## Background
Contractors who fit out offices, schools and shops need a lighting panelboard: a steel wall cabinet that divides one 600 A, 480Y/277 V, four-wire feeder among 42 single-pole spaces for bolt-on breakers. The box goes up while the walls are being built, and the electrical parts follow weeks later. We plan 4,000 a year.

## Goals
- It survives a 65 kA fault with suitable breakers.
- Every space takes a 15 to 125 A breaker, also with two of 125 A facing each other.
- While a breaker is added, only its own connection is uncovered.
- Feeder and branch terminals are reached from the front.
- No single lift on site exceeds 25 kg.
- The lockable door opens at least 105 degrees and bears 60 N at its free edge.
- Works cost stays under 700 dollars without breakers.

## Constraints
- The front matches a row of 508 x 1422 mm cabinets, 15 mm apart. Nothing projects over 170 mm from the wall.
- Breakers: 25 mm pitch; M5 screws of facing poles 26 mm apart; contact face 9 mm above the seat; the foot hooks into a 10 x 20 mm window.
- Feeder: two 500 kcmil cables per phase and neutral, on two-hole lugs (14.3 mm holes at 44.45 mm). Bending room is 356 mm to a wall the cables pass through, 203 mm to one they turn along. A riser pulls 750 N on a lug; dressing a cable lifts it with 300 N.
- A neutral terminal for each circuit and at least 24 earth terminals, since metal conduit earths many circuits.
- Spacings: 25.4 mm through air and 50.8 mm over surfaces between phases; 12.7 and 25.4 mm to earthed metal.
- Indoors, 40 °C, no fan, IP20 when shut.
- We have sheet-metal, press, machining, welding, painting and assembly shops. Suppliers mould, cast, forge, extrude, plate, print and wind to order.

**Design reasoning**

## What the feeder and the fault ask for

**1. Load cases.** A 65 kA fault peaks at about 2.2 x 65 = 143 kA. That sizes the supports; the steady 600 A sizes the copper. The breaker connections are sized for two facing 125 A poles, 250 A.

**2. Two columns of breakers.** One column needs 42 x 25 = 1,050 mm. With 356 mm of bending room and a 111 mm lug, that makes 1,517 mm in a 1,422 mm box. Two columns of 21 take 525 mm and share connectors: 21 connectors, each serving a left and a right pole, bring phases A, B and C in turn to the centre.

**3. Three bars side by side, flat.** Stacked in depth with 25.4 mm of air, three 10 mm bars fill 81 mm. The breaker contacts would rise about 50 mm and the front would pass 200 mm, against a limit of 170. Side by side at 78 mm pitch, 40 x 10 copper bars keep 38 mm between them. They carry 600 / 400 = 1.5 A/mm², and 2.0 beside a pair of M5 holes. Aluminium is cheaper, but would need about 640 mm²; at 64 mm wide only 14 mm would be left between bars.

## Holding the bars at 52 kN a metre

**4. One tray.** At 78 mm the force is 2e-7 x 143,000² / 0.078 = 52 kN/m. Separate posts every 150 mm would each take 7.9 kN; on one M6 screw of 20 mm² that is 390 MPa in shear, about where class 8.8 yields. Instead, each bar lies between walls in a one-piece glass-polyester (SMC) tray. A 4.5 x 11 mm rib under every row ties the three beds together. M6 screws every 150 mm, four to a bar, hold the bars down in moulded-in inserts. Wall-root stress is estimated at up to 97 MPa, against about 160 MPa bending strength for such compounds; this must be tested.

**5. A separate base under the lugs.** The bars step up 14 mm to their lug pads. Each pad lies between two walls of an SMC base and is held by an M8 screw, which also takes the feeder's pull. Hexagon pockets hold the M12 bolt heads, so the lug nuts are tightened from the front. The tray's nose laps 20 mm into this base, which lengthens the path from phase to steel at the seam.

**6. The neutral goes to the other end.** A fourth lug beside the three would widen the interior from 265 to 343 mm and cut each wiring gutter from 120 to 81 mm. The neutral lug therefore sits at the top and faces the left gutter, with 205 mm from its mouth to the side wall. The price is that the neutral cables run up the gutter.

## Live metal at 25 mm pitch

**7. Connectors.** The outer phases use one bent 15 x 5 mm copper strap, turned round for the other side: 250 / 75 = 3.3 A/mm². The middle phase lies directly under its contacts, with no length for a bent foot. It gets a solid copper block with a 370 mm² joint, one M6 screw and two spring pins against turning. A breaker screw's 3.4 N m puts 3.4 / 0.016 = 210 N on each pin.

**8. Fins.** Neighbouring connectors are only 10 mm apart. One moulded barrier over the middle bar stands a 2.4 mm fin between rows, 17 mm above the contacts. The shortest way round a fin is estimated at 25.9 mm.

**9. Covers that come off one space at a time.** Seven bus covers give six breaker seats each. A touch guard between the columns stays on. A snap-on shield closes each space and is removed only for its own breaker. With the inner cover off, the phase lugs would still be bare, so a lug cover reaches from the cables to the first bus cover. It stands on the rails on four screwed feet and comes off only for work on the feeder's cables. It touches nothing live, so only the spacing through air counts: from lug to lug over the wall between them, 15.5 + 2.4 + 15.5 = 33 mm, against 25.4. Thirteen slots of 20 x 6 mm at its upper end let warm air out.

## A box that goes up first

**10. Three lifts.** Box, interior and front are separate. The interior hangs on four M8 studs with levelling nuts. Its inner cover is screwed to the interior, not to the front, so the two may sit about 3 mm off each other. A rest on the trim hooks behind the lower endwall's lip and carries the front while its eight screws are started.

**11. Door.** Three pins lie 5 mm behind the trim, out of reach. Bowed 41 x 2 mm straps swing round the trim's edge and stop the door at 120 degrees. The bolt catches 3.5 mm behind the jamb and withdraws 5 mm; the key's cam blocks it.

**12. Heat.** Loss without breakers is estimated at 60 W. Each end of the trim has 24 slots of 151.5 x 6.5 mm, 236 cm², with baffles behind them. The four baffles' throats, 322 mm long, are narrower: 11 mm at the one nearest the endwall and about 9 mm at the other three, where the next baffle lies in front. That makes about 120 cm² besides their open ends. Air rises through the gutters.

## Making 4,000 a year

- Long panels: turret press and brake, with no dedicated dies. They are too long to tumble, so their cut edges are brushed. The box stays galvanised and unpainted, for cost.
- Jambs: 8,000 lengths of one stepped section a year are roll formed.
- Outer connectors (56,000 a year), brackets and hinge parts: press tools.
- Phase bars: bent, drilled in jigs and tinned.
- Lugs, neutral bars and earth bar: sawn aluminium, drilled, tapped and tinned. The cost aim rules out copper here, where there is room for section: a lug's tang has 560 mm².
- Tray, lug base and neutral bridges: compression moulded SMC. Open ends lean 4 degrees where the tool halves shut on each other.
- Barrier: injection moulded glass-filled PBT. Covers, guards, shields and fillers: flame-retardant polycarbonate, with snaps on the last three. The lug cover is punched and folded from 2 mm sheet of the same plastic.
- Lock case, bolt and escutcheon: zinc die castings.
- Bought: screws, nuts, washers, studs, inserts, spring pins, rivets and the key cylinder.

## Order of assembly

1. Weld the studs and press the clinch nuts into the box; add endwalls, earth bar and earth lug.
2. Screw the lug base to the rails, and the tray loosely. Drop in the lug bolts, lay in the bars and screw them down; then tighten the tray.
3. Add lugs, barrier, connectors, bus covers and end cap.
4. Add neutral bridges, bars, cross bar with its lug, brackets and lug cover.
5. Lower the interior onto its nuts and lock it. Snap on shields, then guards.
6. Assemble the inner cover with 13 fillers, which leaves 29 spaces open, and screw it on.
7. Weld and paint the front, fit the lock and pouch, hang it on its rest and screw it down.

## Check against the brief

- 42 spaces, breaker fit: met; 21 rows at 25 mm, contacts 9 mm above the seats, facing screws 26 mm apart, foot windows 10 x 20 mm at the mouth.
- 65 kA: to be tested. The sums don't replace a type test.
- 15 to 125 A, two facing: 3.3 A/mm² in the strap and 3.4 in the foot; temperature rise to be tested.
- Only one connection uncovered: met at unused spaces, with a shield for each, and at the feeder end, where the lug cover stays on when the inner cover comes off; to be checked at breakers already fitted, whose screws only the breaker itself can cover. The feeder must be switched off for this work.
- Terminals from the front: met, once front and inner cover are off, and for the phase lugs the lug cover too.
- Lifts under 25 kg: box and front come to 16 to 17 kg each from their sheet areas, met; the interior is estimated at 19 kg and is to be weighed.
- Door: 120 degrees against 105, met. 60 N at the free edge: met by estimate. Shared evenly, 60 N x 339 mm / 3 straps / 27.3 mm³ = 248 MPa; but a pull at the top corner loads the top strap most, and if it takes half the moment it sees 60 x 339 / 2 / 27.3 = 372 MPa. S355 strip would yield there, so the straps are of S500MC, which yields at 500 MPa: 372 / 500 = 74%. Its curl round the pin must be tried for cracks, and the finished door pulled at that corner.
- Cost: not costed, so the 700 dollars isn't shown; parts prices and shop hours must be added up before release. Aluminium terminals, the unpainted box and repeated parts serve it.
- Front 508 x 1422 mm: met. Side screw heads stand out 3.2 mm, inside the 15 mm gap.
- Projection: 146 + 0.6 + 2.5 + 4 = 153 mm to the screw heads, met.
- Feeder lugs: met, two 22.5 mm bores each. Bending room: 358 mm at the phases against 356, met as drawn; 205 mm at the neutral against 203, not yet sure. There the lug can shift 2.3 mm in its bolt holes and the interior 0.75 mm on its studs, more than the 2.5 mm to spare, so the lug's holes in the cross bar must move to the right.
- Cable loads of 750 and 300 N: to be tested.
- Terminals: 27 earth against 24, met; 44 neutral, met for circuits up to 4 AWG. Only four more neutral terminals take up to 2/0 AWG, so a fifth circuit too large for 4 AWG (85 A in copper at 75 °C) has none. This stays open: the neutral bars need more large terminals, or the buyer must say how many such circuits to expect. 42 separate earth wires would need a second bar, for which the box has seats.
- Spacings: to be measured on the first build; the fins have little to spare, 25.9 mm against 25.4. The connectors' play must first be worked into that estimate, and the fins widened if it falls short.
- 40 °C without a fan: to be tested with the lug cover on, since it holds back warm air at the lugs.
- IP20: met by the 6.5 mm slots, against 12.5 mm allowed, provided every space has a breaker or a filler.

design.py (build123d, millimetres) builds the pieces and their assembly, and ends with product, the parts list, where each made piece names the folder of its shop programs. Its other words: bodies: what moves as one, the first standing still; joins: how the copies of a body hold; joints: a tree, each at 0 in the pose drawn; after: joints that move first; holds_by: the pair that keeps a setting, or hand, or load; flexible: thin and springy; stops: copies that meet at the end of a range; springs: their two ends; cables: drawn only; order: each copy with the way it comes from, and how far; show: about six seconds of the product at work; stands: false if it is held, hung or bolted down; mounted: what a wall, door or bench holds; carries: the load of its use; yearly: how many are made in a year; spec: the ratings, loads, sizes and flows of such a product; drives: what moves each axis; tools: tool points with their payload. Part 1 of 4:

FILE: design.py
"""Three-phase lighting panelboard: 600 A main lugs, 480Y/277 V, 42 spaces for bolt-on breakers.

It lies on its back with the door open: x across, y toward its top end, z from the back of the box to the front.
"""
import math

from build123d import *


SIDES = (-1, 1)
UP = (Align.CENTER, Align.CENTER, Align.MIN)
DOWN = (Align.CENTER, Align.CENTER, Align.MAX)
DRAFT, RIB_DRAFT = 1, 0.5  # mouldings and die castings
SHUT_DRAFT = 4  # at open ends, where a mould's halves shut on each other
CORE_DRAFT, CAST_R = 2.5, 0.5  # cores and inside corners of die castings
WALL, WALL_R, RIB_T, RIB_R = 2.5, 1.2, 1.8, 0.6  # mouldings: wall and its inside radius, rib and its root radius
RELIEF, CORNER_R = 1.6, 2  # width of bend reliefs; corners of stamped blanks
# Punched panels are too long to tumble: their cut edges are brushed in the flat to a break of 0.2, and drawn square

# Fasteners
NO10_D, NO10_PITCH, NO10_PILOT, NO10_CLEAR = 4.83, 0.79, 4.4, 5.8  # 10-32 UNF, thread-forming
PANEL_SCREW_L, PANEL_SCREW_HEAD = 11.1, (10.8, 3.2)
LOCK_SCREW_L, NO10_HEAD = 12.7, (9.2, 3.2)
TRIM_SCREW_D, TRIM_SCREW_PITCH, TRIM_SCREW_L, TRIM_SCREW_HEAD = 6.35, 1.27, 25.4, (17, 4)  # 1/4-20 UNC truss head
M4, M5, M6, M8, M12 = 4, 5, 6, 8, 12
M4_CLEAR, M5_CLEAR, M6_CLEAR, M8_CLEAR, M6_CORE = 4.5, 5.5, 6.6, 9, 5
PITCH = {5: 0.8, 6: 1, 8: 1.25, 10: 1.5, 20: 2.5}  # ISO metric coarse
DRILL_POINT, JIG_DRILL_POINT = 140, 118  # carbide drills; those of the drill press
PLASTIC_PILOT, SHEET_PILOT = 3.4, 3.3  # for 4.2 tapping screws
COLLAR_H = 1.5  # drawn collars lengthen the threads in sheet
WASHERS = {5: (5.3, 11, 1.2), 6: (6.4, 14, 1.5), 12: (13, 29, 3)}  # DIN 6796, pressed flat: bore, outside, thickness
PAD_WASHER = (13, 24, 2.5)  # ISO 7089 M12

# Box
BOX_W, BOX_L, BOX_D = 508, 1422, 146
BOX_T, BOX_LIP = 1.5, 22
KEYHOLE_X, KEYHOLE_Y, KEYHOLE_D, KEYHOLE_SLOT = 165, 660, 17, 8.5  # for 8 mm wall screws
STUD_X, STUD_Y, STUD_D, STUD_L, STUD_HOLE = 99, 650, 8, 25, 9.5
END_SCREW_IN, END_SCREW_Z, END_SCREW_L = 13, (35, 111), 7.9  # short and blunt, since wires lie beside them
KNOCKOUTS = [(62.7, 95, (0,)), (28.2, 95, (-190, -135, -80, 80, 135, 190)), (22.2, 35, range(-200, 201, 40))]  # conduit 2, 3/4, 1/2 in: d, z, x
KNOCKOUT_SHEAR, KNOCKOUT_CRACK, KNOCKOUT_TIE = 1.2, 0.1, 3  # sheared right through but for two ties, which part at about 500 N
CLIP_T = 0.6  # spring nut between lip and trim
GROUND_X, GROUND_Y, EMBOSS_D, EMBOSS_H = 205, 530, 18, 3.5  # each corner has seats for a ground bar
CLINCH_D, CLINCH_HOLE = 6.4, 6.35  # M5 self-clinching nut

# Trim
TRIM_Z, TRIM_T, TRIM_R = BOX_D + CLIP_T, 2.5, 3
TRIM_HOLE_X, TRIM_HOLE_Y, TRIM_HOLE_D = 241.5, (-585.5, -268, 268, 585.5), 9.5
OPENING_W, OPENING_L, OPENING_R = 325, 848, 5
VENT_L, VENT_W, VENT_GAP, VENT_Y = 151.5, 6.5, 15, 473
VENT_PITCH, VENT_SLOTS, VENT_GROUP_PITCH, VENT_GROUPS = 12.7, 3, 52, 4
BAFFLE_L, BAFFLE_T, BAFFLE_SLOPE = 322, 1, 25
BAFFLE_FLANGE, BAFFLE_RUN, BAFFLE_LEAD, BAFFLE_RETURN, BAFFLE_THROAT = 12, 36, 3, 16, 11
JAMB_T, JAMB_R, JAMB_DEPTH, JAMB_SLOPE = 1.5, 1, 4.5, 60
JAMB_X, JAMB_RIDGE, JAMB_GROOVE = 130.5, 6.5, 22.5
JAMB_W, JAMB_L = 50, 880
WELD_MARKS, WELD_MARK_D, WELD_MARK_DEPTH = [(177, 28), (171, 45)], 5.5, 0.2  # x, and distance to each side of the lower hinge
REST_W, REST_LEG, REST_T, REST_TOE, REST_SLOPE, REST_PLAY = 120, 24, 2, 8, 30, 0.5

# Door and hinges
DOOR_GAP, DOOR_OPEN = 1.5, 120
DOOR_W, DOOR_L = OPENING_W - 2 * DOOR_GAP, OPENING_L - 2 * DOOR_GAP
HINGE_Y = (323, -107.5, -323)
HINGE_X, HINGE_DROP = 178, 5  # the pins lie so far behind the trim
STRAP_W, STRAP_T, STRAP_R, STRAP_BOW, STRAP_LAP = 41, 2, 3, 18, 16.5
PIN_D, PIN_L, PIN_PLAY, PIN_CHAMFER, CURL = 5, 80, 0.2, 0.5, 285
PIN_HEAD_D, PIN_HEAD_H = 8, 1.5
LEAF_T, LEAF_L, HINGE_PLAY = 2.5, 26, 0.3
LEAF_NOTCH, LEAF_NOTCH_R, JIG_HOLE_D, JIG_HOLE_X, JIG_HOLE_PITCH = 7, 1.5, 5, 16, 56
NOTCH_X, NOTCH_PLAY = 141.5, 1
NOTCH_STEP_X, NOTCH_FLARE = 169, 9
PLATE_Y, RIVET_PITCH, RIVET_D, RIVET_HOLE = 390, 73, 3, 3.2
DESIGNATION_PLATE = (89, 25, 1.5)  # on the door's face
CARD, CARD_AT = (145, 143, 0.25), (23, 0)
POUCH_RIM, POUCH_RIM_T, POUCH_T, CARD_PLAY = 3.5, 0.4, 0.25, 0.5
LABEL_T = 0.2
LABELS = {"name": (187, 36, 0.5), "danger": (186, 37.5, 2), "warning": (160, 64, 2), "rating": (122, 37, 2), "cap": (63, 27, 2)}  # width, height, corner
NAME_AT, DANGER_AT, WARNING_AT, RATING_AT, CAP_LABEL_AT = (-5, 379), (0, -216), (0, -357), (3, 310), (71, 353)
NUMBER_X, NUMBER_TAG = 27.5, (12, 25.5, 2)

# Lock: its origin is on the cylinder's axis, on the door's inner face
LOCK_X, LOCK_Y = -117, 6
LOCK_PLATE_X, LOCK_PLATE_Y, LOCK_PLATE_T = (-10, 26), (-83, 46), 1
CASE_W, CASE_Y, CASE_H, CASE_WALL, CASE_R = 24, (-57, 16), 18, 1.7, 1.2
CASE_STEP_Y, CASE_STEP, GATE_NOTCH = -43, 3.5, 4  # the case narrows beside the spring; its floor is notched under the bolt
EAR_Y, EAR_W, EAR_H, EAR_FLOOR, LOCK_BOSS_D = (-68, 24.5), 13, 10, 2, 9.6
LOCK_BRACKET_T, LOCK_BRACKET_R, LOCK_BRACKET_TOE, LOCK_BRACKET_SPLAY = 1.5, 1.2, 6.5, 36
BOLT_W, BOLT_REACH = 11, 17
BOLT_THROW, BOLT_PLAY, BOLT_WALL, BOLT_SHOULDER_Y, HEEL_W = 5, 0.2, 2, -14.2, 4.6
BOLT_LEAD_IN, BOLT_LAND, TONGUE_W, APRON_T = 30, 0.7, 23.6, 1.5  # the tongue holds the finger pocket and runs in the case's far wall
SLIDE_DRAFT, SLIDE_R = 1.5, 1  # the bolt and the case's inside
PULL_X, PULL_Y, PULL_L, PULL_W, PULL_R = 4, -29, 20, 24, 2  # finger window: as wide as the pocket and its throw
ESCUTCHEON_W, ESCUTCHEON_Y, ESCUTCHEON_T = 40, (-77, 42), 2.5
SHELL_D, SHELL_FLATS, PLUG_D, PLUG_FLATS, SHELL_DEPTH = 16, 14.6, 13, 12, 13.9  # M16 x 1 key cylinder
SHELL_NUT_FLATS, SHELL_NUT_D, SHELL_NUT_H = 18, 19.8, 3
CAM_D, CAM_T, CAM_REACH, CAM_TAB, CAM_WINDOW_Y, KEY_TURN = 19, 2, 12.5, 6, -10.5, 90
SPRING_D, SPRING_WIRE, SPRING_COILS, SPRING_FREE, SPRING_SEAT = 6, 0.5, 8, 20, -8.5

# Branch stack
POLE, ROWS, STACK_Y = 25, 21, 73
MODULE = 3 * POLE
STACK_L = ROWS * POLE
ROW_Y = [STACK_Y + POLE * (ROWS // 2 - i) for i in range(ROWS)]  # phases A, B, C in turn from the top
MODULE_Y = ROW_Y[1::3]
OPEN_ROWS = {-1: 15, 1: 14}  # left and right: spaces 1 to 29 are open, the others blanked

# Deadfront
FACE_Z, FRONT_T = 124, 1.5
FRONT_W = 269  # between the side channels: lock and jambs keep 4 sideways, where front and interior float by 3
FRONT_END, SEAM_Y = 413, -267  # to each end wall, edge of the branch cover
WINDOW_X, WINDOW_W, WINDOW_L = 77.5, 84, STACK_L + 2
FRONT_SCREW_X, BRACKET_DY, TIE_DY = 105, 284, 328  # screws into the brackets and into the end pieces
CHANNEL_TOP, CHANNEL_OUT, END_TOP = 140, 153, 144.5  # the channels pass under the jambs' grooves, the end flanges under their ridges
CHANNEL_L, CHANNEL_LEDGE = 864, 10
END_FLANGE, END_FOOT, SEAM_LAP = 19, 19, 22
TAB_Z, TAB_H, TAB_SCREW = 131, 10, 11.5
STIFFENER_W, STIFFENER_H, STIFFENER_L = 40, 15, 600
FILLER_W, FILLER_L, FILLER_T, FILLER_SLOPE = WINDOW_W - 0.4, POLE - 0.3, 1.5, 10
FILLER_LIP = 1  # laps the window's edge
FILLER_RIB_L, FILLER_RIB_T, FILLER_RIB_PITCH = 70, 1.1, 16
FILLER_CLIP_W, FILLER_CLIP_H, FILLER_CLIP_T, FILLER_CLIP_IN, FILLER_SLOT, FILLER_BARB = 10, 9, 1.2, 3, 1.6, 0.6
FILLER_RAMP, FILLER_RAMP_H, FILLER_STEP = 30, 0.5, 0.5  # the barbs' sloped faces keep the clips bent and draw the lips onto the cover

# Rails and brackets
RAIL_OUT, RAIL_SCREW_X, RAIL_Z = 132.5, 128, 28
RAIL_L, RAIL_T, RAIL_WEB_X, RAIL_IN, RAIL_FOOT_Z = 1321, 2, 113, 90, 8
BRIDGE_L, BRIDGE_W, BRIDGE_H, BRIDGE_DY, HOLD_DOWN_D = 10.5, 3.5, 1.5, 11, 2.5
BRACKET_X, BRACKET_W, BRACKET_T = 119, 20, 2
SUPPORT_Y, SUPPORT_W, SUPPORT_SCREW_PITCH = -395, 30, 16  # under the blank cover's lower end
LUG_COVER_X, LUG_COVER_Y, LUG_COVER_Z, LUG_COVER_T = 112, (-376, -194), (82, 40), 2  # half width; its two aprons and their lower edges
LUG_COVER_NECK = (95, 54)  # it passes inside the deadfront brackets, and over the tray's cheeks
LUG_COVER_LEG_X, LUG_COVER_FOOT_W, LUG_COVER_FOOT_Y = 116, 20, (-271, -329)  # the feet stand between the mains base's ears
LUG_COVER_SLOTS, LUG_COVER_SLOT, LUG_COVER_SLOT_PITCH = 13, (20, 6), 14

# Bus
BAR_W, BAR_T, BAR_PITCH, BAR_Z, BAR_PLAY = 40, 10, 78, 19, 0.3
BAR_END_Y = {"A": 343, "B": 318, "C": 318}
BRACE_Y = {"A": MODULE_Y[::2], "B": ROW_Y[2::6], "C": MODULE_Y[::2]}  # each bar is bolted to a cross rib of the bus base in every second module
BRACE_HOLE, BRACE_SCREW_L = 7, 20
JOGGLE_Y, JOGGLE, JOGGLE_R = (-209, -227), 14, 15  # on the largest cable, a lug's screw keeps 26 of air to the blank cover
NEMA_PITCH, NEMA_HOLE, NEMA_END = 44.45, 14.3, 16  # NEMA two-hole pad
LUG_Y, LUG_NUT_FLATS, LUG_HEAD_H = -300, 18, 7.5  # the pad's outer hole; M12
ANCHOR_DY, ANCHOR_HEAD, ANCHOR_SINK, ANCHOR_L = NEMA_PITCH / 2, 2.24 * M8, 18.6, 20  # an ISO 10642 screw, sunk under the lug, fixes each pad to the mains base
PAD_INSERT, BAR_INSERT, BAR_BOSS_D = (13, 17, 11, 5), (10, 13, 8.5, 4), 20  # M8 and M6: diameter and length, and those of the waist
LUG_W, LUG_TANG, LUG_BODY, LUG_H, LUG_R, LUG_LEAD_IN = 56, 10, 35, 48, 1, 1
LUG_BORE, LUG_BORE_PITCH, LUG_BORE_Z, LUG_SCREW_D = 22.5, 27, 22.5, 20  # two 500 kcmil cables
LINK_W, LINK_T, LINK_FOOT_W, LINK_FLARE_X = 15, 5, 20, (46, 52)  # two facing 125 A poles: 3.3 A/mm2 in the strap, 3.4 beside the foot's holes
LINK_RISE, LINK_SLOPE, LINK_PAD, LINK_RISER_X, LINK_SCREW_PITCH, LINK_CORNER_R = 16, 60, 40, 35, 20, 2.5
BREAKER_SCREW_PITCH, BREAKER_TAP_DEPTH, BREAKER_DRILL_DEPTH = 26, 10, 12.5
BLOCK_PAD, BLOCK_FOOT, BLOCK_SCREW_L = 38, 28, 30  # the centre connector: 250 A on a foot of 370 mm2
DOWEL_D, DOWEL_L, DOWEL_PITCH, DOWEL_PLAY, DOWEL_DEPTH = 3, 10, 16, 0.2, 5.5  # two spring pins take a breaker screw's 3.4 N m, at 210 N each
DOWEL_WALL, DOWEL_SLOT = 0.6, 0.36  # ISO 8752
BAR_TOP = BAR_Z + BAR_T
PAD_Z = BAR_TOP + JOGGLE

# Mouldings
SEAT_Z, SEAT_X, SEAT_W, SEAT_R, SKIRT_X, COVER_EAR = 41, 117, 22.4, 0.8, 123.5, (39, 3)  # the breakers sit at SEAT_Z
FOOT_WINDOW_X, FOOT_WINDOW_L, COVER_RIB_T, RIB_H = (101, 111), 20, 1.5, 2.5
CATCH_X, CATCH_Y = 107.5, (1.5, 7)
FIN_X, FIN_Z, FIN_T, FIN_CORNER = 37, 67, 2.4, (7, 12)  # one fin between any two rows
FIN_TONGUE_H, FIN_TONGUE_LEAD_IN = 1.5, 0.4
SADDLE_LAP, BLOCK_WINDOW, HOOD_W, HOOD_H = 12, (31, 16), 16, 8  # the barrier runs on past the stack, and is hooded over the middle bar's screws
TIE_T, TIE_PITCH, TIE_Z, TIE_FOOT_X = 1.9, 19.2, 32.5, 74  # the bus cover's ties stay under the seats' level
PROP_X, PROP_D = 17.5, 3.4  # under the connectors' pads
GUARD_W, GUARD_WALL, GUARD_RIB_X, GUARD_PLAY = 16, 2, (5.2, 6.6), 0.2  # it lies between the screws of two facing breakers
GUARD_LEG_W, GUARD_LEG_T, GUARD_TIP_T, GUARD_BARB, GUARD_BARB_H, GUARD_RETURN = 8, 2, 1.8, 0.8, 4.5, 55
GUARD_LEG_GAP = 0.8  # the legs stand off the connectors, so that only their barbs touch what is live
SHIELD_W, SHIELD_T, SHIELD_GAP = 22.4, 1.8, 1.2
SHIELD_BARB, SHIELD_BARB_W, SHIELD_BARB_H = 1.2, 14, 2.8  # it still catches by 0.5 when shield and guard have taken up their play
SHIELD_ROOM = 0.6  # between barb and bus cover: the stack under the shield scatters by 0.5
BASE_Z, BASE_Y, BASE_OUT, BASE_EAR_DY, BASE_EAR_W = 15, (-222, 369), 117.7, 268.2, 10
BASE_SLOT_L = 5.5  # the ears' slots take up 1.5 either way between tray and rails
NOSE_Y, CHEEK_Y, CHEEK_Z = -201, -191, 52  # the tray's nose laps into the mains base, so that the seam keeps 25.4 to the rails
NOSE_WALL_STEP = 1.5  # in the nose the thin walls stand off the outer bars, which lengthens the surface round their ends
BASE_FLOOR, BASE_WALL, MIDDLE_WALL = 3.5, 4.5, 6
BILGE_X, BILGE_Z, BILGE_R = (72, 82, 105.5), 11, 6  # the tray's corners are thickened where its ribs end over the rails' feet
CROSS_RIB_T, CROSS_RIB_X, CROSS_RIB_Z = 4.5, 87, 4  # a rib under each row ties the phases together
BED_WALL, BED_PITCH, SADDLE_SKIRT, SCREW_BOSS_D = 2.2, 32, 9.5, 9
MAINS_X, MAINS_Y, MAINS_Z, MAINS_EAR_Y, MAINS_EAR_W = 110.5, (-374, -202), 11, (-242, -300, -358), 26
DECK_END, MAINS_WALL_X, MAINS_WALL_Z, MAINS_WALL_T, MAINS_WALL_R, MAINS_RIB_T = -240, 107.7, 103, 5, 2.5, 4
PAD_WALL_T, PAD_WALL_H, PAD_PLAY, POCKET_PLAY, POCKET_BOSS_D, INSERT_BOSS_D = 6.5, 6, 0.4, 0.5, 29, 23
CAP_W, CAP_Y, CAP_WALL_H = 228, (337, 374), 30
CAP_SCREW_X, CAP_SCREW_Y, CAP_PILOT_DEPTH, WELL_D = 31.5, 356.5, 12, 11.5

# Neutral and ground
NEUTRAL_X, NEUTRAL_Y, NEUTRAL_FIX, NEUTRAL_SCREW_L = 74, 519, 73, 35  # the bars keep 12.7 of air to the studs and 25.4 of surface to the rails
NEUTRAL_WAYS, NEUTRAL_FIX_ROOM = (5, 6), 10.4  # terminals to each side of a fixing screw, 44 in all; the first stand clear of the lug's two cables
NEUTRAL_BAR_W, NEUTRAL_BAR_L, NEUTRAL_BAR_H = 16, 283, 22
INSULATOR_W, INSULATOR_T, INSULATOR_DEPTH, INSULATOR_EAR_X, INSULATOR_EAR_T, INSULATOR_SCREW_PITCH = 36, 3.5, 13, (88, 98), 7, 20
INSULATOR_INSERT = (10, 16, 8.5, 4)  # M6: diameter and length, and those of the waist
NEUTRAL_LUG_X, CROSS_BAR_L, CROSS_SCREW_PITCH, CROSS_TAP_DEPTH = 4, 168, 20, 16
WAY_PITCH, WAY_D, WAY_DROP = 7.9, 6.3, 10.5  # terminals for 14 to 4 AWG, so far under a bar's top
LARGE_WAY_Y, LARGE_WAY_D, LARGE_WAY_DROP = 133, 11, 13.5  # four more neutral terminals, 6 to 2/0 AWG, for 125 A branches
GROUND_BAR_W, GROUND_BAR_L, GROUND_BAR_H, GROUND_WAYS, GROUND_FIX_WAY = 12, 232, 16, 27, 10
WAY_SCREW_D, WAY_SCREW_L, LARGE_SCREW_D, LARGE_SCREW_L, BACKED_OUT = 6, 12, 10, 16, 4  # the set screws stand backed out for their wires
DOG_POINT, LARGE_DOG_POINT = (4, 1.5), (7, 2.5)  # half dogs: they reach the floor of the wire hole
GROUND_FIX = GROUND_FIX_WAY * WAY_PITCH
GROUND_LUG_W, GROUND_LUG_H, GROUND_LUG_TANG, GROUND_LUG_BODY, GROUND_LUG_PITCH, GROUND_LUG_BORE = 38, 28, 6, (-28, -8), 16, 10.5
GROUND_LUG_Y, GROUND_LUG_FIX = GROUND_FIX - GROUND_Y, (0, 38)  # two screws keep the lug from turning


# ---------------------------------------------------------------- helpers

def formed(start, heading, moves, t):
    """Section of bent sheet along its middle line. A move is a straight length, or (degrees to the left, inside radius)."""
    at, way = Vector(*start), Vector(1, 0).rotate(Axis.Z, heading)
    with BuildSketch() as section:
        with BuildLine():
            left = way.rotate(Axis.Z, 90)
            Line(at - left * t / 2, at + left * t / 2)
            for move in moves:
                skins = [at + left * s * t / 2 for s in SIDES]
                if isinstance(move, tuple):
                    angle, radius = move
                    centre = at + left * math.copysign(radius + t / 2, angle)
                    for p in skins:
                        ThreePointArc(*[centre + (p - centre).rotate(Axis.Z, angle * f) for f in (0, 0.5, 1)])
                    at = centre + (at - centre).rotate(Axis.Z, angle)
                    way, left = way.rotate(Axis.Z, angle), left.rotate(Axis.Z, angle)
                else:
                    for p in skins:
                        Line(p, p + way * move)
                    at += way * move
            Line(at - left * t / 2, at + left * t / 2)
        make_face()
    return section.sketch


def fold_moves(corners, t, radius):
    """Start, heading and moves of a middle line through sharp corners, each bent at one inside radius."""
    legs = list(zip(corners, corners[1:]))
    headings = [math.degrees(math.atan2(b[1] - a[1], b[0] - a[0])) for a, b in legs]
    turns = [(b - a + 180) % 360 - 180 for a, b in zip(headings, headings[1:])]
    setbacks = [0, *((radius + t / 2) * math.tan(math.radians(abs(a) / 2)) for a in turns), 0]
    moves = []
    for i, leg in enumerate(legs):
        moves.append(math.dist(*leg) - setbacks[i] - setbacks[i + 1])
        if i < len(turns):
            moves.append((turns[i], radius))
    return corners[0], headings[0], moves


def folded(corners, t, radius=None):
    """Section of sheet folded through corners of its middle line; the inside radius is one thickness unless given."""
    return formed(*fold_moves(corners, t, radius or t), t)


def outline(*corners):
    """A polygon that faces +z. A corner is (x, y), or (x, y, radius) if it is rounded."""
    points = [corner[:2] for corner in corners]
    area = sum(a[0] * b[1] - b[0] * a[1] for a, b in zip(points, points[1:] + points[:1]))
    with BuildSketch() as sketch:
        Polygon(*(points if area > 0 else points[::-1]), align=None)
        for x, y, radius in (corner for corner in corners if len(corner) == 3):
            fillet(sketch.vertices().sort_by_distance((x, y))[0], radius)
    return sketch.sketch


def rounded(radius, *corners):
    """A polygon with one radius at all its corners."""
    return outline(*[(x, y, radius) for x, y in corners])


def symmetric(*half):
    """A polygon from its right half."""
    return outline(*half, *[(-x, *rest) for x, *rest in reversed(half)])


def along_y(section, y0, y1, mode=Mode.ADD):
    """Extrudes a section drawn in x and z."""
    extrude(Plane.XZ.offset(-y0) * section, y1 - y0, dir=(0, 1, 0), mode=mode)


def along_x(section, x0, x1, mode=Mode.ADD):
    """Extrudes a section drawn in y and z."""
    extrude(Plane.YZ.offset(x0) * section, x1 - x0, dir=(1, 0, 0), mode=mode)


def span(size, middle=0):
    return middle - size / 2, middle + size / 2


def patch(xs, ys, radius=0):
    """A rectangle between two x and two y."""
    with BuildSketch() as sketch:
        with Locations((sum(xs) / 2, sum(ys) / 2)):
            Rectangle(abs(xs[1] - xs[0]), abs(ys[1] - ys[0]))
        if radius:
            fillet(sketch.vertices(), radius)
    return sketch.sketch


def drafted(xs, ys, zs, draft=RIB_DRAFT, radius=0):
    """A block that has its full size at the first z and narrows toward the second; a radius rounds all edges but those at the first."""
    width, length, height = (abs(b - a) for a, b in (xs, ys, zs))
    lean = height * math.tan(math.radians(draft))
    with BuildPart() as block:
        with Locations(Location((sum(xs) / 2, sum(ys) / 2, sum(zs) / 2), (math.copysign(90, zs[1] - zs[0]), 0, 0))):
            Wedge(width, height, length, lean, lean, width - lean, length - lean)
        if radius:
            fillet([edge for edge in block.edges() if abs(edge.center().Z - zs[0]) > height / 4], radius)
    return block.part


def tapered(section, zs, draft=DRAFT, radius=0):
    """An outline that has its full size at the first z and narrows toward the second, where a radius rounds it."""
    with BuildPart() as block:
        extrude(Plane.XY.offset(zs[0]) * section, abs(zs[1] - zs[0]), taper=draft)
        if radius:
            fillet(block.edges().group_by(Axis.Z)[-1], radius)
        if zs[1] < zs[0]:
            mirror(about=Plane.XY.offset(zs[0]), mode=Mode.REPLACE)
    return block.part


def rib(xs, ys, zs, draft=RIB_DRAFT):
    """A drafted rib that stands on a wall at the first z, with a root radius along both long sides and its foot sunk into that wall."""
    (t, length), height = sorted(abs(b - a) for a, b in (xs, ys)), abs(zs[1] - zs[0])
    foot, across = t / 2 + RIB_R + 0.1, abs(xs[1] - xs[0]) > abs(ys[1] - ys[0])
    with BuildPart() as blade:
        along_y(symmetric((foot, -RIB_R), (foot, 0), (t / 2, 0, RIB_R), (t / 2 - height * math.tan(math.radians(draft)), height)), *span(length))
        add(drafted(span(2 * foot + height), span(length), (-RIB_R, height), draft), mode=Mode.INTERSECT)
    return Pos(sum(xs) / 2, sum(ys) / 2, zs[0]) * Rot(0 if zs[1] > zs[0] else 180, 0, 90 * across) * blade.part


def boss(d, zs, draft=DRAFT, radius=0):
    """A round boss or core pin that has its full size at the first z and narrows toward the second, where a radius rounds it."""
    height = abs(zs[1] - zs[0])
    radii = (d / 2, d / 2 - height * math.tan(math.radians(draft)))
    with BuildPart() as cone:
        with Locations((0, 0, min(zs))):
            Cone(*(radii if zs[1] > zs[0] else radii[::-1]), height, align=UP)
        if radius:
            fillet(cone.edges().sort_by(Axis.Z)[-1 if zs[1] > zs[0] else 0], radius)
    return cone.part


def screw_pilot(mouth, floor):
    """The cored hole for a tapping screw."""
    return boss(PLASTIC_PILOT + 0.1, (mouth, floor), RIB_DRAFT, RIB_R)


def round_ends(strip, ends, radius=CORNER_R):
    """Rounds the two corners at each end of a strip that is folded in x and z."""
    fillet([edge for edge in strip.edges() if any(math.dist((edge.center().X, edge.center().Z), end) < 0.01 for end in ends)], radius)


def pair(xs):
    """A range of x and its mirror image."""
    return [xs, (-xs[1], -xs[0])]


def quad(x, y, middle=0):
    """Four points about (0, middle)."""
    return [(sx * x, middle + sy * y) for sy in SIDES for sx in SIDES]


def holes(points, d, zs, plane=Plane.XY, mode=Mode.SUBTRACT):
    """Round holes at points of a plane, between two heights above it."""
    with Locations(*[plane.location * Pos(*p, sum(zs) / 2) for p in points]):
        Cylinder(d / 2, abs(zs[1] - zs[0]), mode=mode)


def blind_holes(points, d, depth, plane):
    """Drilled holes, each with its point, from a plane downward."""
    with Locations(*[plane.location * Pos(*p, -depth) for p in points]):
        Cylinder(d / 2, depth, align=UP, mode=Mode.SUBTRACT)
        Cone(0.1, d / 2, d / 2 / math.tan(math.radians(JIG_DRILL_POINT / 2)), align=DOWN, mode=Mode.SUBTRACT)


def collars(points, d, faces, plane=Plane.XY):
    """Screw holes in a sheet between two heights, each drawn out to a collar beyond the second."""
    front, back = faces
    rim = back + math.copysign(COLLAR_H, back - front)
    holes(points, d + abs(back - front), (back, rim), plane, Mode.ADD)
    holes(points, d, (front, rim), plane)


def mirrored(piece):
    with BuildPart() as other:
        add(piece)
        mirror(about=Plane.YZ, mode=Mode.REPLACE)
    return other.part


# ---------------------------------------------------------------- box

TRIM_HOLES = [(s * TRIM_HOLE_X, y) for s in SIDES for y in TRIM_HOLE_Y]
END_SCREWS = [(s * BOX_W / 2, e * (BOX_L / 2 - END_SCREW_IN), z) for s in SIDES for e in SIDES for z in END_SCREW_Z]
KEYHOLES = [(x, s * KEYHOLE_Y) for s in SIDES for x in (-KEYHOLE_X, 0, KEYHOLE_X)]
GROUND_SEATS = [(x, y + s * GROUND_FIX) for x, y in quad(GROUND_X, GROUND_Y) for s in SIDES] + [(GROUND_X, GROUND_LUG_Y + GROUND_LUG_FIX[1])]
BOX_HALF = [((BOX_W - BOX_T) / 2, BOX_T / 2), ((BOX_W - BOX_T) / 2, BOX_D - BOX_T / 2), (BOX_W / 2 - BOX_LIP, BOX_D - BOX_T / 2)]
BOX_FOLD = [(-x, z) for x, z in reversed(BOX_HALF)] + BOX_HALF


def make_box_body():
    with BuildPart() as body:
        along_y(folded(BOX_FOLD, BOX_T), *span(BOX_L))
        holes(TRIM_HOLES, TRIM_HOLE_D, (BOX_D - BOX_T, BOX_D))
        holes([(y, z) for x, y, z in END_SCREWS if x > 0], NO10_CLEAR, span(BOX_W), Plane.YZ)
        with BuildSketch():  # keyholes, slot upward
            with Locations(*KEYHOLES):
                with Locations((0, -KEYHOLE_D)):
                    Circle(KEYHOLE_D / 2)
                with Locations((0, -KEYHOLE_D / 2)):
                    SlotCenterToCenter(KEYHOLE_D, KEYHOLE_SLOT, rotation=90)
        extrude(amount=BOX_T, mode=Mode.SUBTRACT)
        for z, mode in ((BOX_T, Mode.ADD), (0, Mode.SUBTRACT)):  # embossed ground seats
            with Locations(*[(x, y, z) for x, y in GROUND_SEATS]):
                Cone(EMBOSS_D / 2 + EMBOSS_H, EMBOSS_D / 2, EMBOSS_H, align=UP, mode=mode)
        holes(GROUND_SEATS, CLINCH_HOLE, (0, EMBOSS_H + BOX_T))
    return body.part


WALL_HALF, WALL_FLANGE = BOX_W / 2 - 1.5 * BOX_T, BOX_W / 2 - BOX_LIP - 0.5  # middle of a side flange; end of a long flange
WALL_FOLD = [(1.5 * BOX_T, BOX_LIP), (1.5 * BOX_T, BOX_T / 2), (BOX_D - BOX_T / 2, BOX_T / 2), (BOX_D - BOX_T / 2, BOX_LIP)]
WALL_SIDE_FOLD = [(-WALL_HALF, BOX_LIP), (-WALL_HALF, BOX_T / 2), (WALL_HALF, BOX_T / 2), (WALL_HALF, BOX_LIP)]
WALL_SIDE_Y = span(BOX_D - 8 * BOX_T, BOX_D / 2)
WALL_CORNER_X, WALL_CORNER_Y = (WALL_FLANGE + RELIEF, WALL_HALF - 2.5 * BOX_T), span(BOX_D - 2 * BOX_T - 0.6, BOX_D / 2)


def make_blank_endwall():
    """Its outer face lies on z = 0, its flanges point to +z, and y is the depth of the box."""
    with BuildPart() as wall:
        along_x(folded(WALL_FOLD, BOX_T), -WALL_FLANGE, WALL_FLANGE)
        along_y(folded(WALL_SIDE_FOLD, BOX_T), *WALL_SIDE_Y)
        for xs in pair(WALL_CORNER_X):  # tongues close the corners beyond the bend reliefs
            extrude(patch(xs, WALL_CORNER_Y), BOX_T)
        holes([(x, y) for x in span(2 * WALL_FLANGE + RELIEF) for y in WALL_SIDE_Y], RELIEF, (0, BOX_T))
        for s in SIDES:
            collars([(y, END_SCREW_IN) for y in END_SCREW_Z], NO10_PILOT, span(-s * BOX_T, s * WALL_HALF), Plane.YZ)
    return wall.part


def make_knockout_endwall():
    with BuildPart() as wall:
        add(make_blank_endwall())
        for d, y, xs in KNOCKOUTS:
            holes([(x, y) for x in xs], d, (0, BOX_T))
            with BuildSketch(Plane.XY.offset(KNOCKOUT_SHEAR)):  # the slugs and their ties
                with Locations(*[(x, y) for x in xs]):
                    Circle(d / 2 - KNOCKOUT_CRACK)
                    Rectangle(d + KNOCKOUT_CRACK, KNOCKOUT_TIE)
            extrude(amount=BOX_T)
    return wall.part


def terminal_depths(d, drop, screw):
    """A terminal's screw hole is drilled to the floor of its wire hole and tapped as far as that allows, so that the screw closes on the thinnest wire."""
    floor = round(drop + d / 2 - 0.05, 1)
    return floor, floor - 1.6 * PITCH[screw]


def terminals(width, height, ys, d=WAY_D, drop=WAY_DROP, screw=WAY_SCREW_D):
    """A wire hole through a bar that lies along y, and a tapped hole down across it, at each y."""
    holes([(y, height - drop) for y in ys], d, span(width), Plane.YZ)
    core, (drilled, tapped) = screw - PITCH[screw], terminal_depths(d, drop, screw)
    holes([(0, y) for y in ys], screw, (height - tapped, height))
    with Locations(*[(0, y, height - drilled) for y in ys]):
        Cylinder(core / 2, drilled, align=UP, mode=Mode.SUBTRACT)
        Cone(0.1, core / 2, core / 2 / math.tan(math.radians(DRILL_POINT / 2)), align=DOWN, mode=Mode.SUBTRACT)


GROUND_WAY_Y = [k * WAY_PITCH for k in range(-(GROUND_WAYS // 2) - 1, GROUND_WAYS // 2 + 2) if abs(k) != GROUND_FIX_WAY]


def make_ground_bar():
    with BuildPart() as bar:
        Box(GROUND_BAR_W, GROUND_BAR_L, GROUND_BAR_H, align=UP)
        terminals(GROUND_BAR_W, GROUND_BAR_H, GROUND_WAY_Y)
        holes([(0, s * GROUND_FIX) for s in SIDES], M5_CLEAR, (0, GROUND_BAR_H))
    return bar.part


def lug_section(mouth, heel, toe, tang, height):
    """The extruded profile of a lug, in y and z: a body from mouth to heel, and a tang from there to the toe."""
    with BuildSketch() as section:
        add(outline((mouth, 0), (toe, 0), (toe, tang), (heel, tang), (heel, height), (mouth, height)))
        fillet(section.vertices(), LUG_R)
    return section.sketch


GROUND_LUG_PROFILE = (*GROUND_LUG_BODY, GROUND_LUG_FIX[1] - GROUND_LUG_BODY[1], GROUND_LUG_TANG, GROUND_LUG_H)
GROUND_LUG_BORE_Z = GROUND_LUG_TANG + LUG_R + GROUND_LUG_BORE / 2 + 0.25
GROUND_LUG_SCREWS = [(x, sum(GROUND_LUG_BODY) / 2) for x in span(GROUND_LUG_PITCH)]


def make_ground_lug():
    """For the feeder's two earth wires, up to 1/0 AWG."""
    with BuildPart() as lug:
        along_x(lug_section(*GROUND_LUG_PROFILE), *span(GROUND_LUG_W))
        holes([(x, GROUND_LUG_BORE_Z) for x in span(GROUND_LUG_PITCH)], GROUND_LUG_BORE, (0, -GROUND_LUG_BODY[0]), Plane.XZ)
        holes(GROUND_LUG_SCREWS, LARGE_SCREW_D, (GROUND_LUG_BORE_Z, GROUND_LUG_H))
        holes([(0, y) for y in GROUND_LUG_FIX], M5_CLEAR, (0, GROUND_LUG_TANG))
    return lug.part


# ---------------------------------------------------------------- interior

RAIL_FOLD = [(RAIL_IN - RAIL_SCREW_X, RAIL_FOOT_Z - RAIL_Z + RAIL_T / 2), (RAIL_WEB_X - RAIL_SCREW_X, RAIL_FOOT_Z - RAIL_Z + RAIL_T / 2),
             (RAIL_WEB_X - RAIL_SCREW_X, -RAIL_T / 2), (RAIL_OUT - RAIL_SCREW_X, -RAIL_T / 2)]
BASE_EAR_Y, BRACKET_Y, SUPPORT_SCREW_Y = span(2 * BASE_EAR_DY, STACK_Y), span(2 * BRACKET_DY, STACK_Y), span(SUPPORT_SCREW_PITCH, SUPPORT_Y)
INSULATOR_Y = span(2 * NEUTRAL_FIX, NEUTRAL_Y)
NEUTRAL_EAR_Y = [y for middle in INSULATOR_Y for y in span(INSULATOR_SCREW_PITCH, middle)]
RAIL_TAP_Y = sorted((*MODULE_Y, *BASE_EAR_Y, *BRACKET_Y, *SUPPORT_SCREW_Y, *LUG_COVER_FOOT_Y, *MAINS_EAR_Y, *NEUTRAL_EAR_Y))
HOLD_DOWN_Y = [y + MODULE / 2 for y in MODULE_Y[1:]]
BRIDGE_Y = [y - s * BRIDGE_DY for y in MODULE_Y for s in SIDES]
STUD_HOLES = [(STUD_X - RAIL_SCREW_X, s * STUD_Y) for s in SIDES]


def make_right_rail():
    """Its origin is on the top flange, on the line of screws."""
    with BuildPart() as bridge:  # locates a bus cover
        foot, top = BRIDGE_L / 2, BRIDGE_L / 2 - BRIDGE_H
        along_x(symmetric((foot, 0), (top, BRIDGE_H)), *span(BRIDGE_W))
    with BuildPart() as rail:
        along_y(folded(RAIL_FOLD, RAIL_T), *span(RAIL_L))
        holes([(0, y) for y in RAIL_TAP_Y], M4, (-RAIL_T, 0))  # three threads: the flange is too narrow for collars
        holes([(0, y) for y in HOLD_DOWN_Y], HOLD_DOWN_D, (-RAIL_T, 0))
        holes(STUD_HOLES, STUD_HOLE, (-RAIL_Z, 0))
        for z, mode in ((0, Mode.ADD), (-RAIL_T, Mode.SUBTRACT)):
            with Locations(*[(0, y, z) for y in BRIDGE_Y]):
                add(bridge.part, mode=mode)
    return rail.part


def make_left_rail():
    return mirrored(make_right_rail())


BAR_X = (-BAR_PITCH, 0, BAR_PITCH)
BAR_SIDE = BAR_W / 2 + BAR_PLAY
BASE_TRAY = (BAR_PITCH + BAR_SIDE, BASE_Z - RAIL_Z, BASE_WALL)  # half width inside, z of the underside, wall
TRAY_LEAN, LIP_Z = 0.3, SEAT_Z - WALL - 0.3  # the lips end under the seats, inboard of the breakers' feet
SADDLE_X = span(BED_WALL, BAR_SIDE + MIDDLE_WALL + 0.4 + BED_WALL / 2)  # a skirt of the phase barrier
BRACES = [(x, y) for x, phase in zip(BAR_X, "ABC") for y in BRACE_Y[phase]]


def insert_body(d, length, waist_d, waist_l):
    """A moulded-in insert before it is tapped; z = 0 is its face."""
    low, high = span(waist_l, -length / 2)
    with BuildPart() as body:
        revolve(Plane.XZ * outline((0, 0), (d / 2, 0), (d / 2, high), (waist_d / 2, high), (waist_d / 2, low), (d / 2, low), (d / 2, -length), (0, -length)), Axis.Z)
    return body.part


def tray_body(inner, under, wall, ys, end_drafts, rim):
    """A flanged tray before it is hollowed, drafted both ways from z = 0. end_drafts: those of its two ends under the flange;
    rim: the corners of its right side from the flange's edge upward."""
    (y0, y1), top = ys, rim[-1][1]
    lean, (lean0, lean1) = top * math.tan(math.radians(DRAFT)), (-under * math.tan(math.radians(draft)) for draft in end_drafts)
    with BuildPart() as body:
        along_y(symmetric((inner + wall, under, wall + WALL_R), (inner + wall + TRAY_LEAN, 0, WALL_R), *rim), y0, y1)
        along_x(outline((y0 + lean, top), (y0, 0), (y0 + lean0, under), (y1 - lean1, under), (y1, 0), (y1 - lean, top)), *span(2 * RAIL_OUT), Mode.INTERSECT)
    return body.part


def make_bus_base():
    """A glass-polyester tray that hangs between the rails. Each bar is bolted into a walled bed, and ribs under the floor tie the three beds together
    against the 52 kN a metre of a 65 kA fault. z = 0 is the top of the rails."""
    (inner, under, wall), (y0, y1), (ramp, flat, out) = BASE_TRAY, BASE_Y, BILGE_X
    floor, bed, wall_top, cheek = under + BASE_FLOOR, BAR_Z - RAIL_Z, BAR_TOP - RAIL_Z - 0.5, CHEEK_Z - RAIL_Z
    run, side, nose = (y0 + 1, y1 - 1.5), BAR_PITCH - BAR_SIDE, inner + wall + 2 * TRAY_LEAN + WALL_R
    bilge, keel, thick = BILGE_Z - RAIL_Z, CROSS_RIB_Z - RAIL_Z, (NOSE_Y + 0.5, BAR_END_Y["A"] + CROSS_RIB_T)
    with BuildPart() as corners:
        along_y(outline((ramp, 0), (ramp, under), (flat, bilge, BILGE_R), (out, bilge, BILGE_R), (out + TRAY_LEAN, 0)), *thick)
        add(drafted(span(2 * RAIL_OUT), thick, (0, keel), DRAFT), mode=Mode.INTERSECT)
        mirror(about=Plane.YZ)
    with BuildPart() as base:
        add(tray_body(*BASE_TRAY, BASE_Y, (SHUT_DRAFT, DRAFT), [(BASE_OUT, 0), (BASE_OUT, WALL), (inner + WALL + TRAY_LEAN, WALL, RIB_R), (inner + WALL, cheek)]))
        add(corners.part)
        add(drafted(span(2 * inner + 1.2), (y0 - 2 * WALL, y1 - WALL), (cheek, floor), DRAFT, WALL_R), mode=Mode.SUBTRACT)  # open toward the lugs
        along_x(outline((CHEEK_Y - 1, cheek + 1), (CHEEK_Y, LIP_Z - RAIL_Z, WALL_R), (y1, LIP_Z - RAIL_Z), (y1, cheek + 1)), *span(2 * RAIL_OUT), Mode.SUBTRACT)  # leaves cheeks beside the joggles
        for xs in pair((nose, RAIL_OUT)):  # the nose has no flange
            extrude(patch(xs, (y0 - 2 * WALL, NOSE_Y), WALL_R), WALL, mode=Mode.SUBTRACT)
        add([rib(xs, (run[0], thick[1]), (floor, wall_top)) for xs in pair((BAR_SIDE, BAR_SIDE + MIDDLE_WALL))])  # walls beside the bars
        for face, ys in ((side, (NOSE_Y, run[1])), (side - NOSE_WALL_STEP, (run[0], CHEEK_Y))):
            add([rib(xs, ys, (floor, wall_top)) for xs in pair((face - BED_WALL, face))])
        add([drafted(span(BASE_WALL, x + dx), run, (floor, bed), 45) for x in BAR_X for dx in span(BED_PITCH)])  # beds
        add([rib(span(2 * CROSS_RIB_X), span(CROSS_RIB_T, y), (under, keel), DRAFT) for y in (BAR_END_Y["A"], *ROW_Y, thick[0] + CROSS_RIB_T)])
        with Locations(*BRACES):
            add([boss(BAR_BOSS_D, (under + 1, keel - RIB_R), DRAFT, RIB_R / 2), boss(BAR_BOSS_D, (floor, bed), 45)])
        with Locations(*[(x, y, bed) for x, y in BRACES]):
            add(insert_body(*BAR_INSERT), mode=Mode.SUBTRACT)
        with Locations(*[(s * CAP_SCREW_X, CAP_SCREW_Y) for s in SIDES]):  # bosses for the end cap
            add(boss(SCREW_BOSS_D, (floor - 1, BAR_TOP - RAIL_Z), RIB_DRAFT))
            fillet(base.edges(Select.NEW), RIB_R)
            add(screw_pilot(BAR_TOP - RAIL_Z, BAR_TOP - RAIL_Z - CAP_PILOT_DEPTH), mode=Mode.SUBTRACT)
        add([drafted(xs, span(BASE_EAR_W, y), (0, WALL), DRAFT) for xs in pair((BASE_OUT - 2, RAIL_OUT)) for y in BASE_EAR_Y])
        with BuildSketch():
            with Locations(*quad(RAIL_SCREW_X, BASE_EAR_DY, STACK_Y)):
                SlotOverall(BASE_SLOT_L, M4_CLEAR, rotation=90)
        extrude(amount=WALL, mode=Mode.SUBTRACT)
    return base.part


MAINS_ENDS, MAINS_UNDER, DECK_T = [y - LUG_Y for y in MAINS_Y], MAINS_Z - RAIL_Z, PAD_Z - BAR_T - RAIL_Z
SOCKET_X, SOCKET_Y, SOCKET_FLOOR = MAINS_WALL_X - 1, DECK_END - LUG_Y, BASE_Z - 0.5 - RAIL_Z
BOLT_POCKETS, ANCHORS = [(x, y) for x in BAR_X for y in (0, NEMA_PITCH)], [(x, ANCHOR_DY) for x in BAR_X]


def mains_socket():
    """The room for the bus base's nose."""
    return drafted(span(2 * SOCKET_X), (SOCKET_Y, MAINS_ENDS[1] + 2 * WALL), (DECK_T, SOCKET_FLOOR), DRAFT, WALL_R)


def mains_coring():
    """What is cored out under the deck: it leaves a cross rib through each row of bosses, and one at the pads' ends."""
    ribs = (MAINS_ENDS[0] + MAINS_RIB_T / 2, -ANCHOR_DY, 0, ANCHOR_DY, NEMA_PITCH, SOCKET_Y - MAINS_RIB_T / 2)
    pocket_end = DECK_T - PAD_WASHER[2] - LUG_HEAD_H - MAINS_RIB_T
    with BuildPart() as coring:
        add([drafted(span(2 * (MAINS_X - MAINS_RIB_T)), (a + MAINS_RIB_T / 2, b - MAINS_RIB_T / 2), (MAINS_UNDER, 0), DRAFT, WALL_R) for a, b in zip(ribs, ribs[1:])])
        with Locations(*BOLT_POCKETS):
            add(boss(POCKET_BOSS_D, (1, pocket_end), DRAFT, WALL_R), mode=Mode.SUBTRACT)
        with Locations(*ANCHORS):
            add(boss(INSERT_BOSS_D, (1, MAINS_UNDER - 1)), mode=Mode.SUBTRACT)
    return coring.part


def head_pockets():
    """Each holds a lug bolt's head against the nut's torque, under a recess for its washer."""
    seat = DECK_T - PAD_WASHER[2]
    with BuildSketch() as head:
        RegularPolygon((LUG_NUT_FLATS + POCKET_PLAY) / 2, 6, major_radius=False)
        fillet(head.vertices(), RIB_R)
    with BuildPart() as pocket:
        add([boss(PAD_WASHER[1] + 2 * POCKET_PLAY, (DECK_T, seat)), tapered(head.sketch, (seat, seat - LUG_HEAD_H - 0.3))])
    return [Pos(*place) * pocket.part for place in BOLT_POCKETS]

def make_mains_base():
    """A ribbed glass-polyester deck. Each pad is screwed to an insert, between two walls that take the 7.9 kN of a fault; hexagon pockets hold the lug bolts' heads.
    Its origin is under the middle pad's outer hole, level with the top of the rails."""
    (y0, y1), top, out, side = MAINS_ENDS, MAINS_WALL_Z - RAIL_Z, MAINS_WALL_X + MAINS_WALL_T + 1, BAR_W / 2 + PAD_PLAY
    ears = [y - LUG_Y for y in MAINS_EAR_Y]
    with BuildPart() as base:
        add(tray_body(MAINS_X - TRAY_LEAN, MAINS_UNDER, 0, MAINS_ENDS, (DRAFT, SHUT_DRAFT), [(out, 0), (out - DECK_T * math.tan(math.radians(DRAFT)), DECK_T)]))
        add([drafted(xs, span(MAINS_EAR_W, y), (0, DECK_T), DRAFT) for xs in pair((out - 1, RAIL_OUT)) for y in ears])
        add([mains_socket(), mains_coring()], mode=Mode.SUBTRACT)
        add([rib(xs, (y0 + 0.5, y1 - 0.5), (DECK_T, top), DRAFT) for xs in pair((MAINS_WALL_X, MAINS_WALL_X + MAINS_WALL_T))])  # outer walls
        for x in span(BAR_PITCH):  # phase walls; they run on into the socket
            wall = rib(span(MAINS_WALL_T + 0.5, x), (y0 + 0.5, BASE_Y[0] - 1 - LUG_Y), (SOCKET_FLOOR, top), DRAFT)
            add(wall - drafted(span(BAR_W, x), (y0 - 1, SOCKET_Y - 1), (MAINS_UNDER, 1)))
            fillet(base.edges(Select.NEW).filter_by(Axis.Y).filter_by_position(Axis.Z, *span(0.1, DECK_T)), MAINS_WALL_R)  # its roots on the deck
            fillet(base.edges().filter_by_position(Axis.X, *span(2 * MAINS_WALL_T, x)).sort_by_distance((x, SOCKET_Y, SOCKET_FLOOR / 2))[:2], RIB_R)  # and on the socket's back
        with Locations(*[(x, 0) for x in BAR_X]):
            add([rib(xs, (-NEMA_END, SOCKET_Y - 1), (DECK_T, DECK_T + PAD_WALL_H), DRAFT) for xs in pair((side, side + PAD_WALL_T))])
        add(head_pockets(), mode=Mode.SUBTRACT)
        with Locations(*[(x, y, DECK_T) for x, y in ANCHORS]):
            add(insert_body(*PAD_INSERT), mode=Mode.SUBTRACT)
        holes([(s * RAIL_SCREW_X, y) for s in SIDES for y in ears], M4_CLEAR, (0, DECK_T))
    return base.part


BAR_TAPS = {"A": ([(x, y) for y in ROW_Y[0::3] for x in span(LINK_SCREW_PITCH)], M5),
            "B": ([(0, y) for y in MODULE_Y], M6),
            "C": ([(x, y) for y in ROW_Y[2::3] for x in span(LINK_SCREW_PITCH)], M5)}
DOWELS = [(x, y) for y in MODULE_Y for x in span(DOWEL_PITCH)]


def bar_fold(phase):
    return [(BAR_END_Y[phase], BAR_T / 2), (JOGGLE_Y[0], BAR_T / 2), (JOGGLE_Y[1], JOGGLE + BAR_T / 2), (LUG_Y - NEMA_END, JOGGLE + BAR_T / 2)]


def phase_bar(phase):
    with BuildPart() as bar:
        along_x(folded(bar_fold(phase), BAR_T, JOGGLE_R), *span(BAR_W))
        holes([(0, LUG_Y), (0, LUG_Y + NEMA_PITCH)], NEMA_HOLE, (JOGGLE, JOGGLE + BAR_T))  # NEMA two-hole pad
        with Locations((0, LUG_Y + ANCHOR_DY, JOGGLE + BAR_T)):
            CounterSinkHole(M8_CLEAR / 2, ANCHOR_SINK / 2, counter_sink_angle=90)
        holes([(0, y) for y in BRACE_Y[phase]], BRACE_HOLE, (0, BAR_T))
        holes(*BAR_TAPS[phase], (0, BAR_T))
    return bar.part


def make_phase_bar_a():
    return phase_bar("A")


def make_phase_bar_b():
    with BuildPart() as bar:
        add(phase_bar("B"))
        blind_holes(DOWELS, DOWEL_D, DOWEL_L / 2, Plane.XY.offset(BAR_T))
    return bar.part


def make_phase_bar_c():
    return phase_bar("C")


LUG_PROFILE = (-NEMA_END - LUG_BODY, -NEMA_END, NEMA_PITCH + NEMA_END, LUG_TANG, LUG_H)
LUG_SCREWS = [(x, -NEMA_END - LUG_BODY / 2) for x in span(LUG_BORE_PITCH)]


def make_main_lug():
    """Its origin is under the tang's first hole; the cables enter from -y."""
    with BuildPart() as lug:
        along_x(lug_section(*LUG_PROFILE), *span(LUG_W))
        holes([(x, LUG_BORE_Z) for x in span(LUG_BORE_PITCH)], LUG_BORE, (0, NEMA_END + LUG_BODY), Plane.XZ)
        chamfer(lug.faces().sort_by(Axis.Y)[0].edges().filter_by(GeomType.CIRCLE), LUG_LEAD_IN)
        holes(LUG_SCREWS, LUG_SCREW_D, (LUG_BORE_Z, LUG_H))
        holes([(0, 0), (0, NEMA_PITCH)], NEMA_HOLE, (0, LUG_TANG))  # NEMA two-hole lug
    return lug.part


def fin():
    """A fin across the stack with its top corners cut off. A tongue on its top edge locates the touch guard."""
    height, tongue = FIN_Z - BAR_TOP, GUARD_RIB_X[0] - GUARD_PLAY
    with BuildPart() as blade:
        add(drafted(span(2 * FIN_X), span(FIN_T), (0, height + FIN_TONGUE_H)))
        along_y(symmetric((FIN_X + 1, 0), (FIN_X + 1, height - FIN_CORNER[1]), (FIN_X - FIN_CORNER[0], height),
                          (tongue, height), (tongue - FIN_TONGUE_LEAD_IN, height + FIN_TONGUE_H)), -FIN_T, FIN_T, Mode.INTERSECT)
    return blade.part


HOOD_Y = [y - STACK_Y for y in BRACE_Y["B"]]


def hood_rooms():
    return [drafted(span(HOOD_W), span(POLE - FIN_T - 0.2, y), (0, HOOD_H), DRAFT, WALL_R) for y in HOOD_Y]


def make_phase_barrier():
    """A saddle over the middle bar, with a like trough for each connector. Its origin is on that bar, in the middle of the stack."""
    edge, length = SADDLE_X[1] + 0.8, STACK_L + 2 * SADDLE_LAP
    with BuildPart() as barrier:
        along_y(symmetric((edge, 0), (edge, WALL, WALL_R)), *span(length))
        with GridLocations(0, POLE, 1, ROWS + 1):
            add(fin())
        fillet(barrier.edges(Select.NEW).filter_by_position(Axis.Z, 0.1, WALL + 0.1), RIB_R)
        with Locations(*[(0, y - STACK_Y) for y in MODULE_Y]):
            with GridLocations(2 * PROP_X, 2 * POLE, 2, 2):
                add(boss(PROP_D, (WALL / 2, LINK_RISE)))
            fillet(barrier.edges(Select.NEW), RIB_R)
            add(tapered(patch(*map(span, BLOCK_WINDOW), RIB_R), (WALL, 0)), mode=Mode.SUBTRACT)
        add([drafted(span(HOOD_W + 2 * WALL), span(POLE + 1, y), (WALL / 2, HOOD_H + WALL), DRAFT, WALL_R) for y in HOOD_Y])
        fillet(barrier.edges(Select.NEW).filter_by_position(Axis.Z, WALL - 0.1, FIN_Z), RIB_R)
        add(hood_rooms(), mode=Mode.SUBTRACT)
        add([rib(xs, span(length - 1), (0, -SADDLE_SKIRT), DRAFT) for xs in pair(SADDLE_X)])
        with GridLocations(0, POLE, 1, ROWS + 1):  # the fins run down outside both skirts
            add([drafted(xs, span(FIN_T), (0, RIB_R - SADDLE_SKIRT)) for xs in pair((sum(SADDLE_X) / 2, FIN_X))])
    return barrier.part


LINK_HEEL, LINK_BROW = BAR_PITCH + BAR_W / 2 - 1, LINK_RISER_X - LINK_RISE / math.tan(math.radians(LINK_SLOPE))
LINK_FOLD = [(LINK_HEEL, LINK_T / 2), (LINK_RISER_X, LINK_T / 2), (LINK_BROW, LINK_RISE + LINK_T / 2), (-LINK_PAD / 2, LINK_RISE + LINK_T / 2)]
LINK_SIDE = [(-LINK_PAD / 2, LINK_W / 2), (LINK_FLARE_X[0], LINK_W / 2), (LINK_FLARE_X[1], LINK_FOOT_W / 2), (LINK_HEEL, LINK_FOOT_W / 2)]
BREAKER_TAPS = [(x, 0) for x in span(BREAKER_SCREW_PITCH)]  # M5, for a left and a right bolt-on breaker
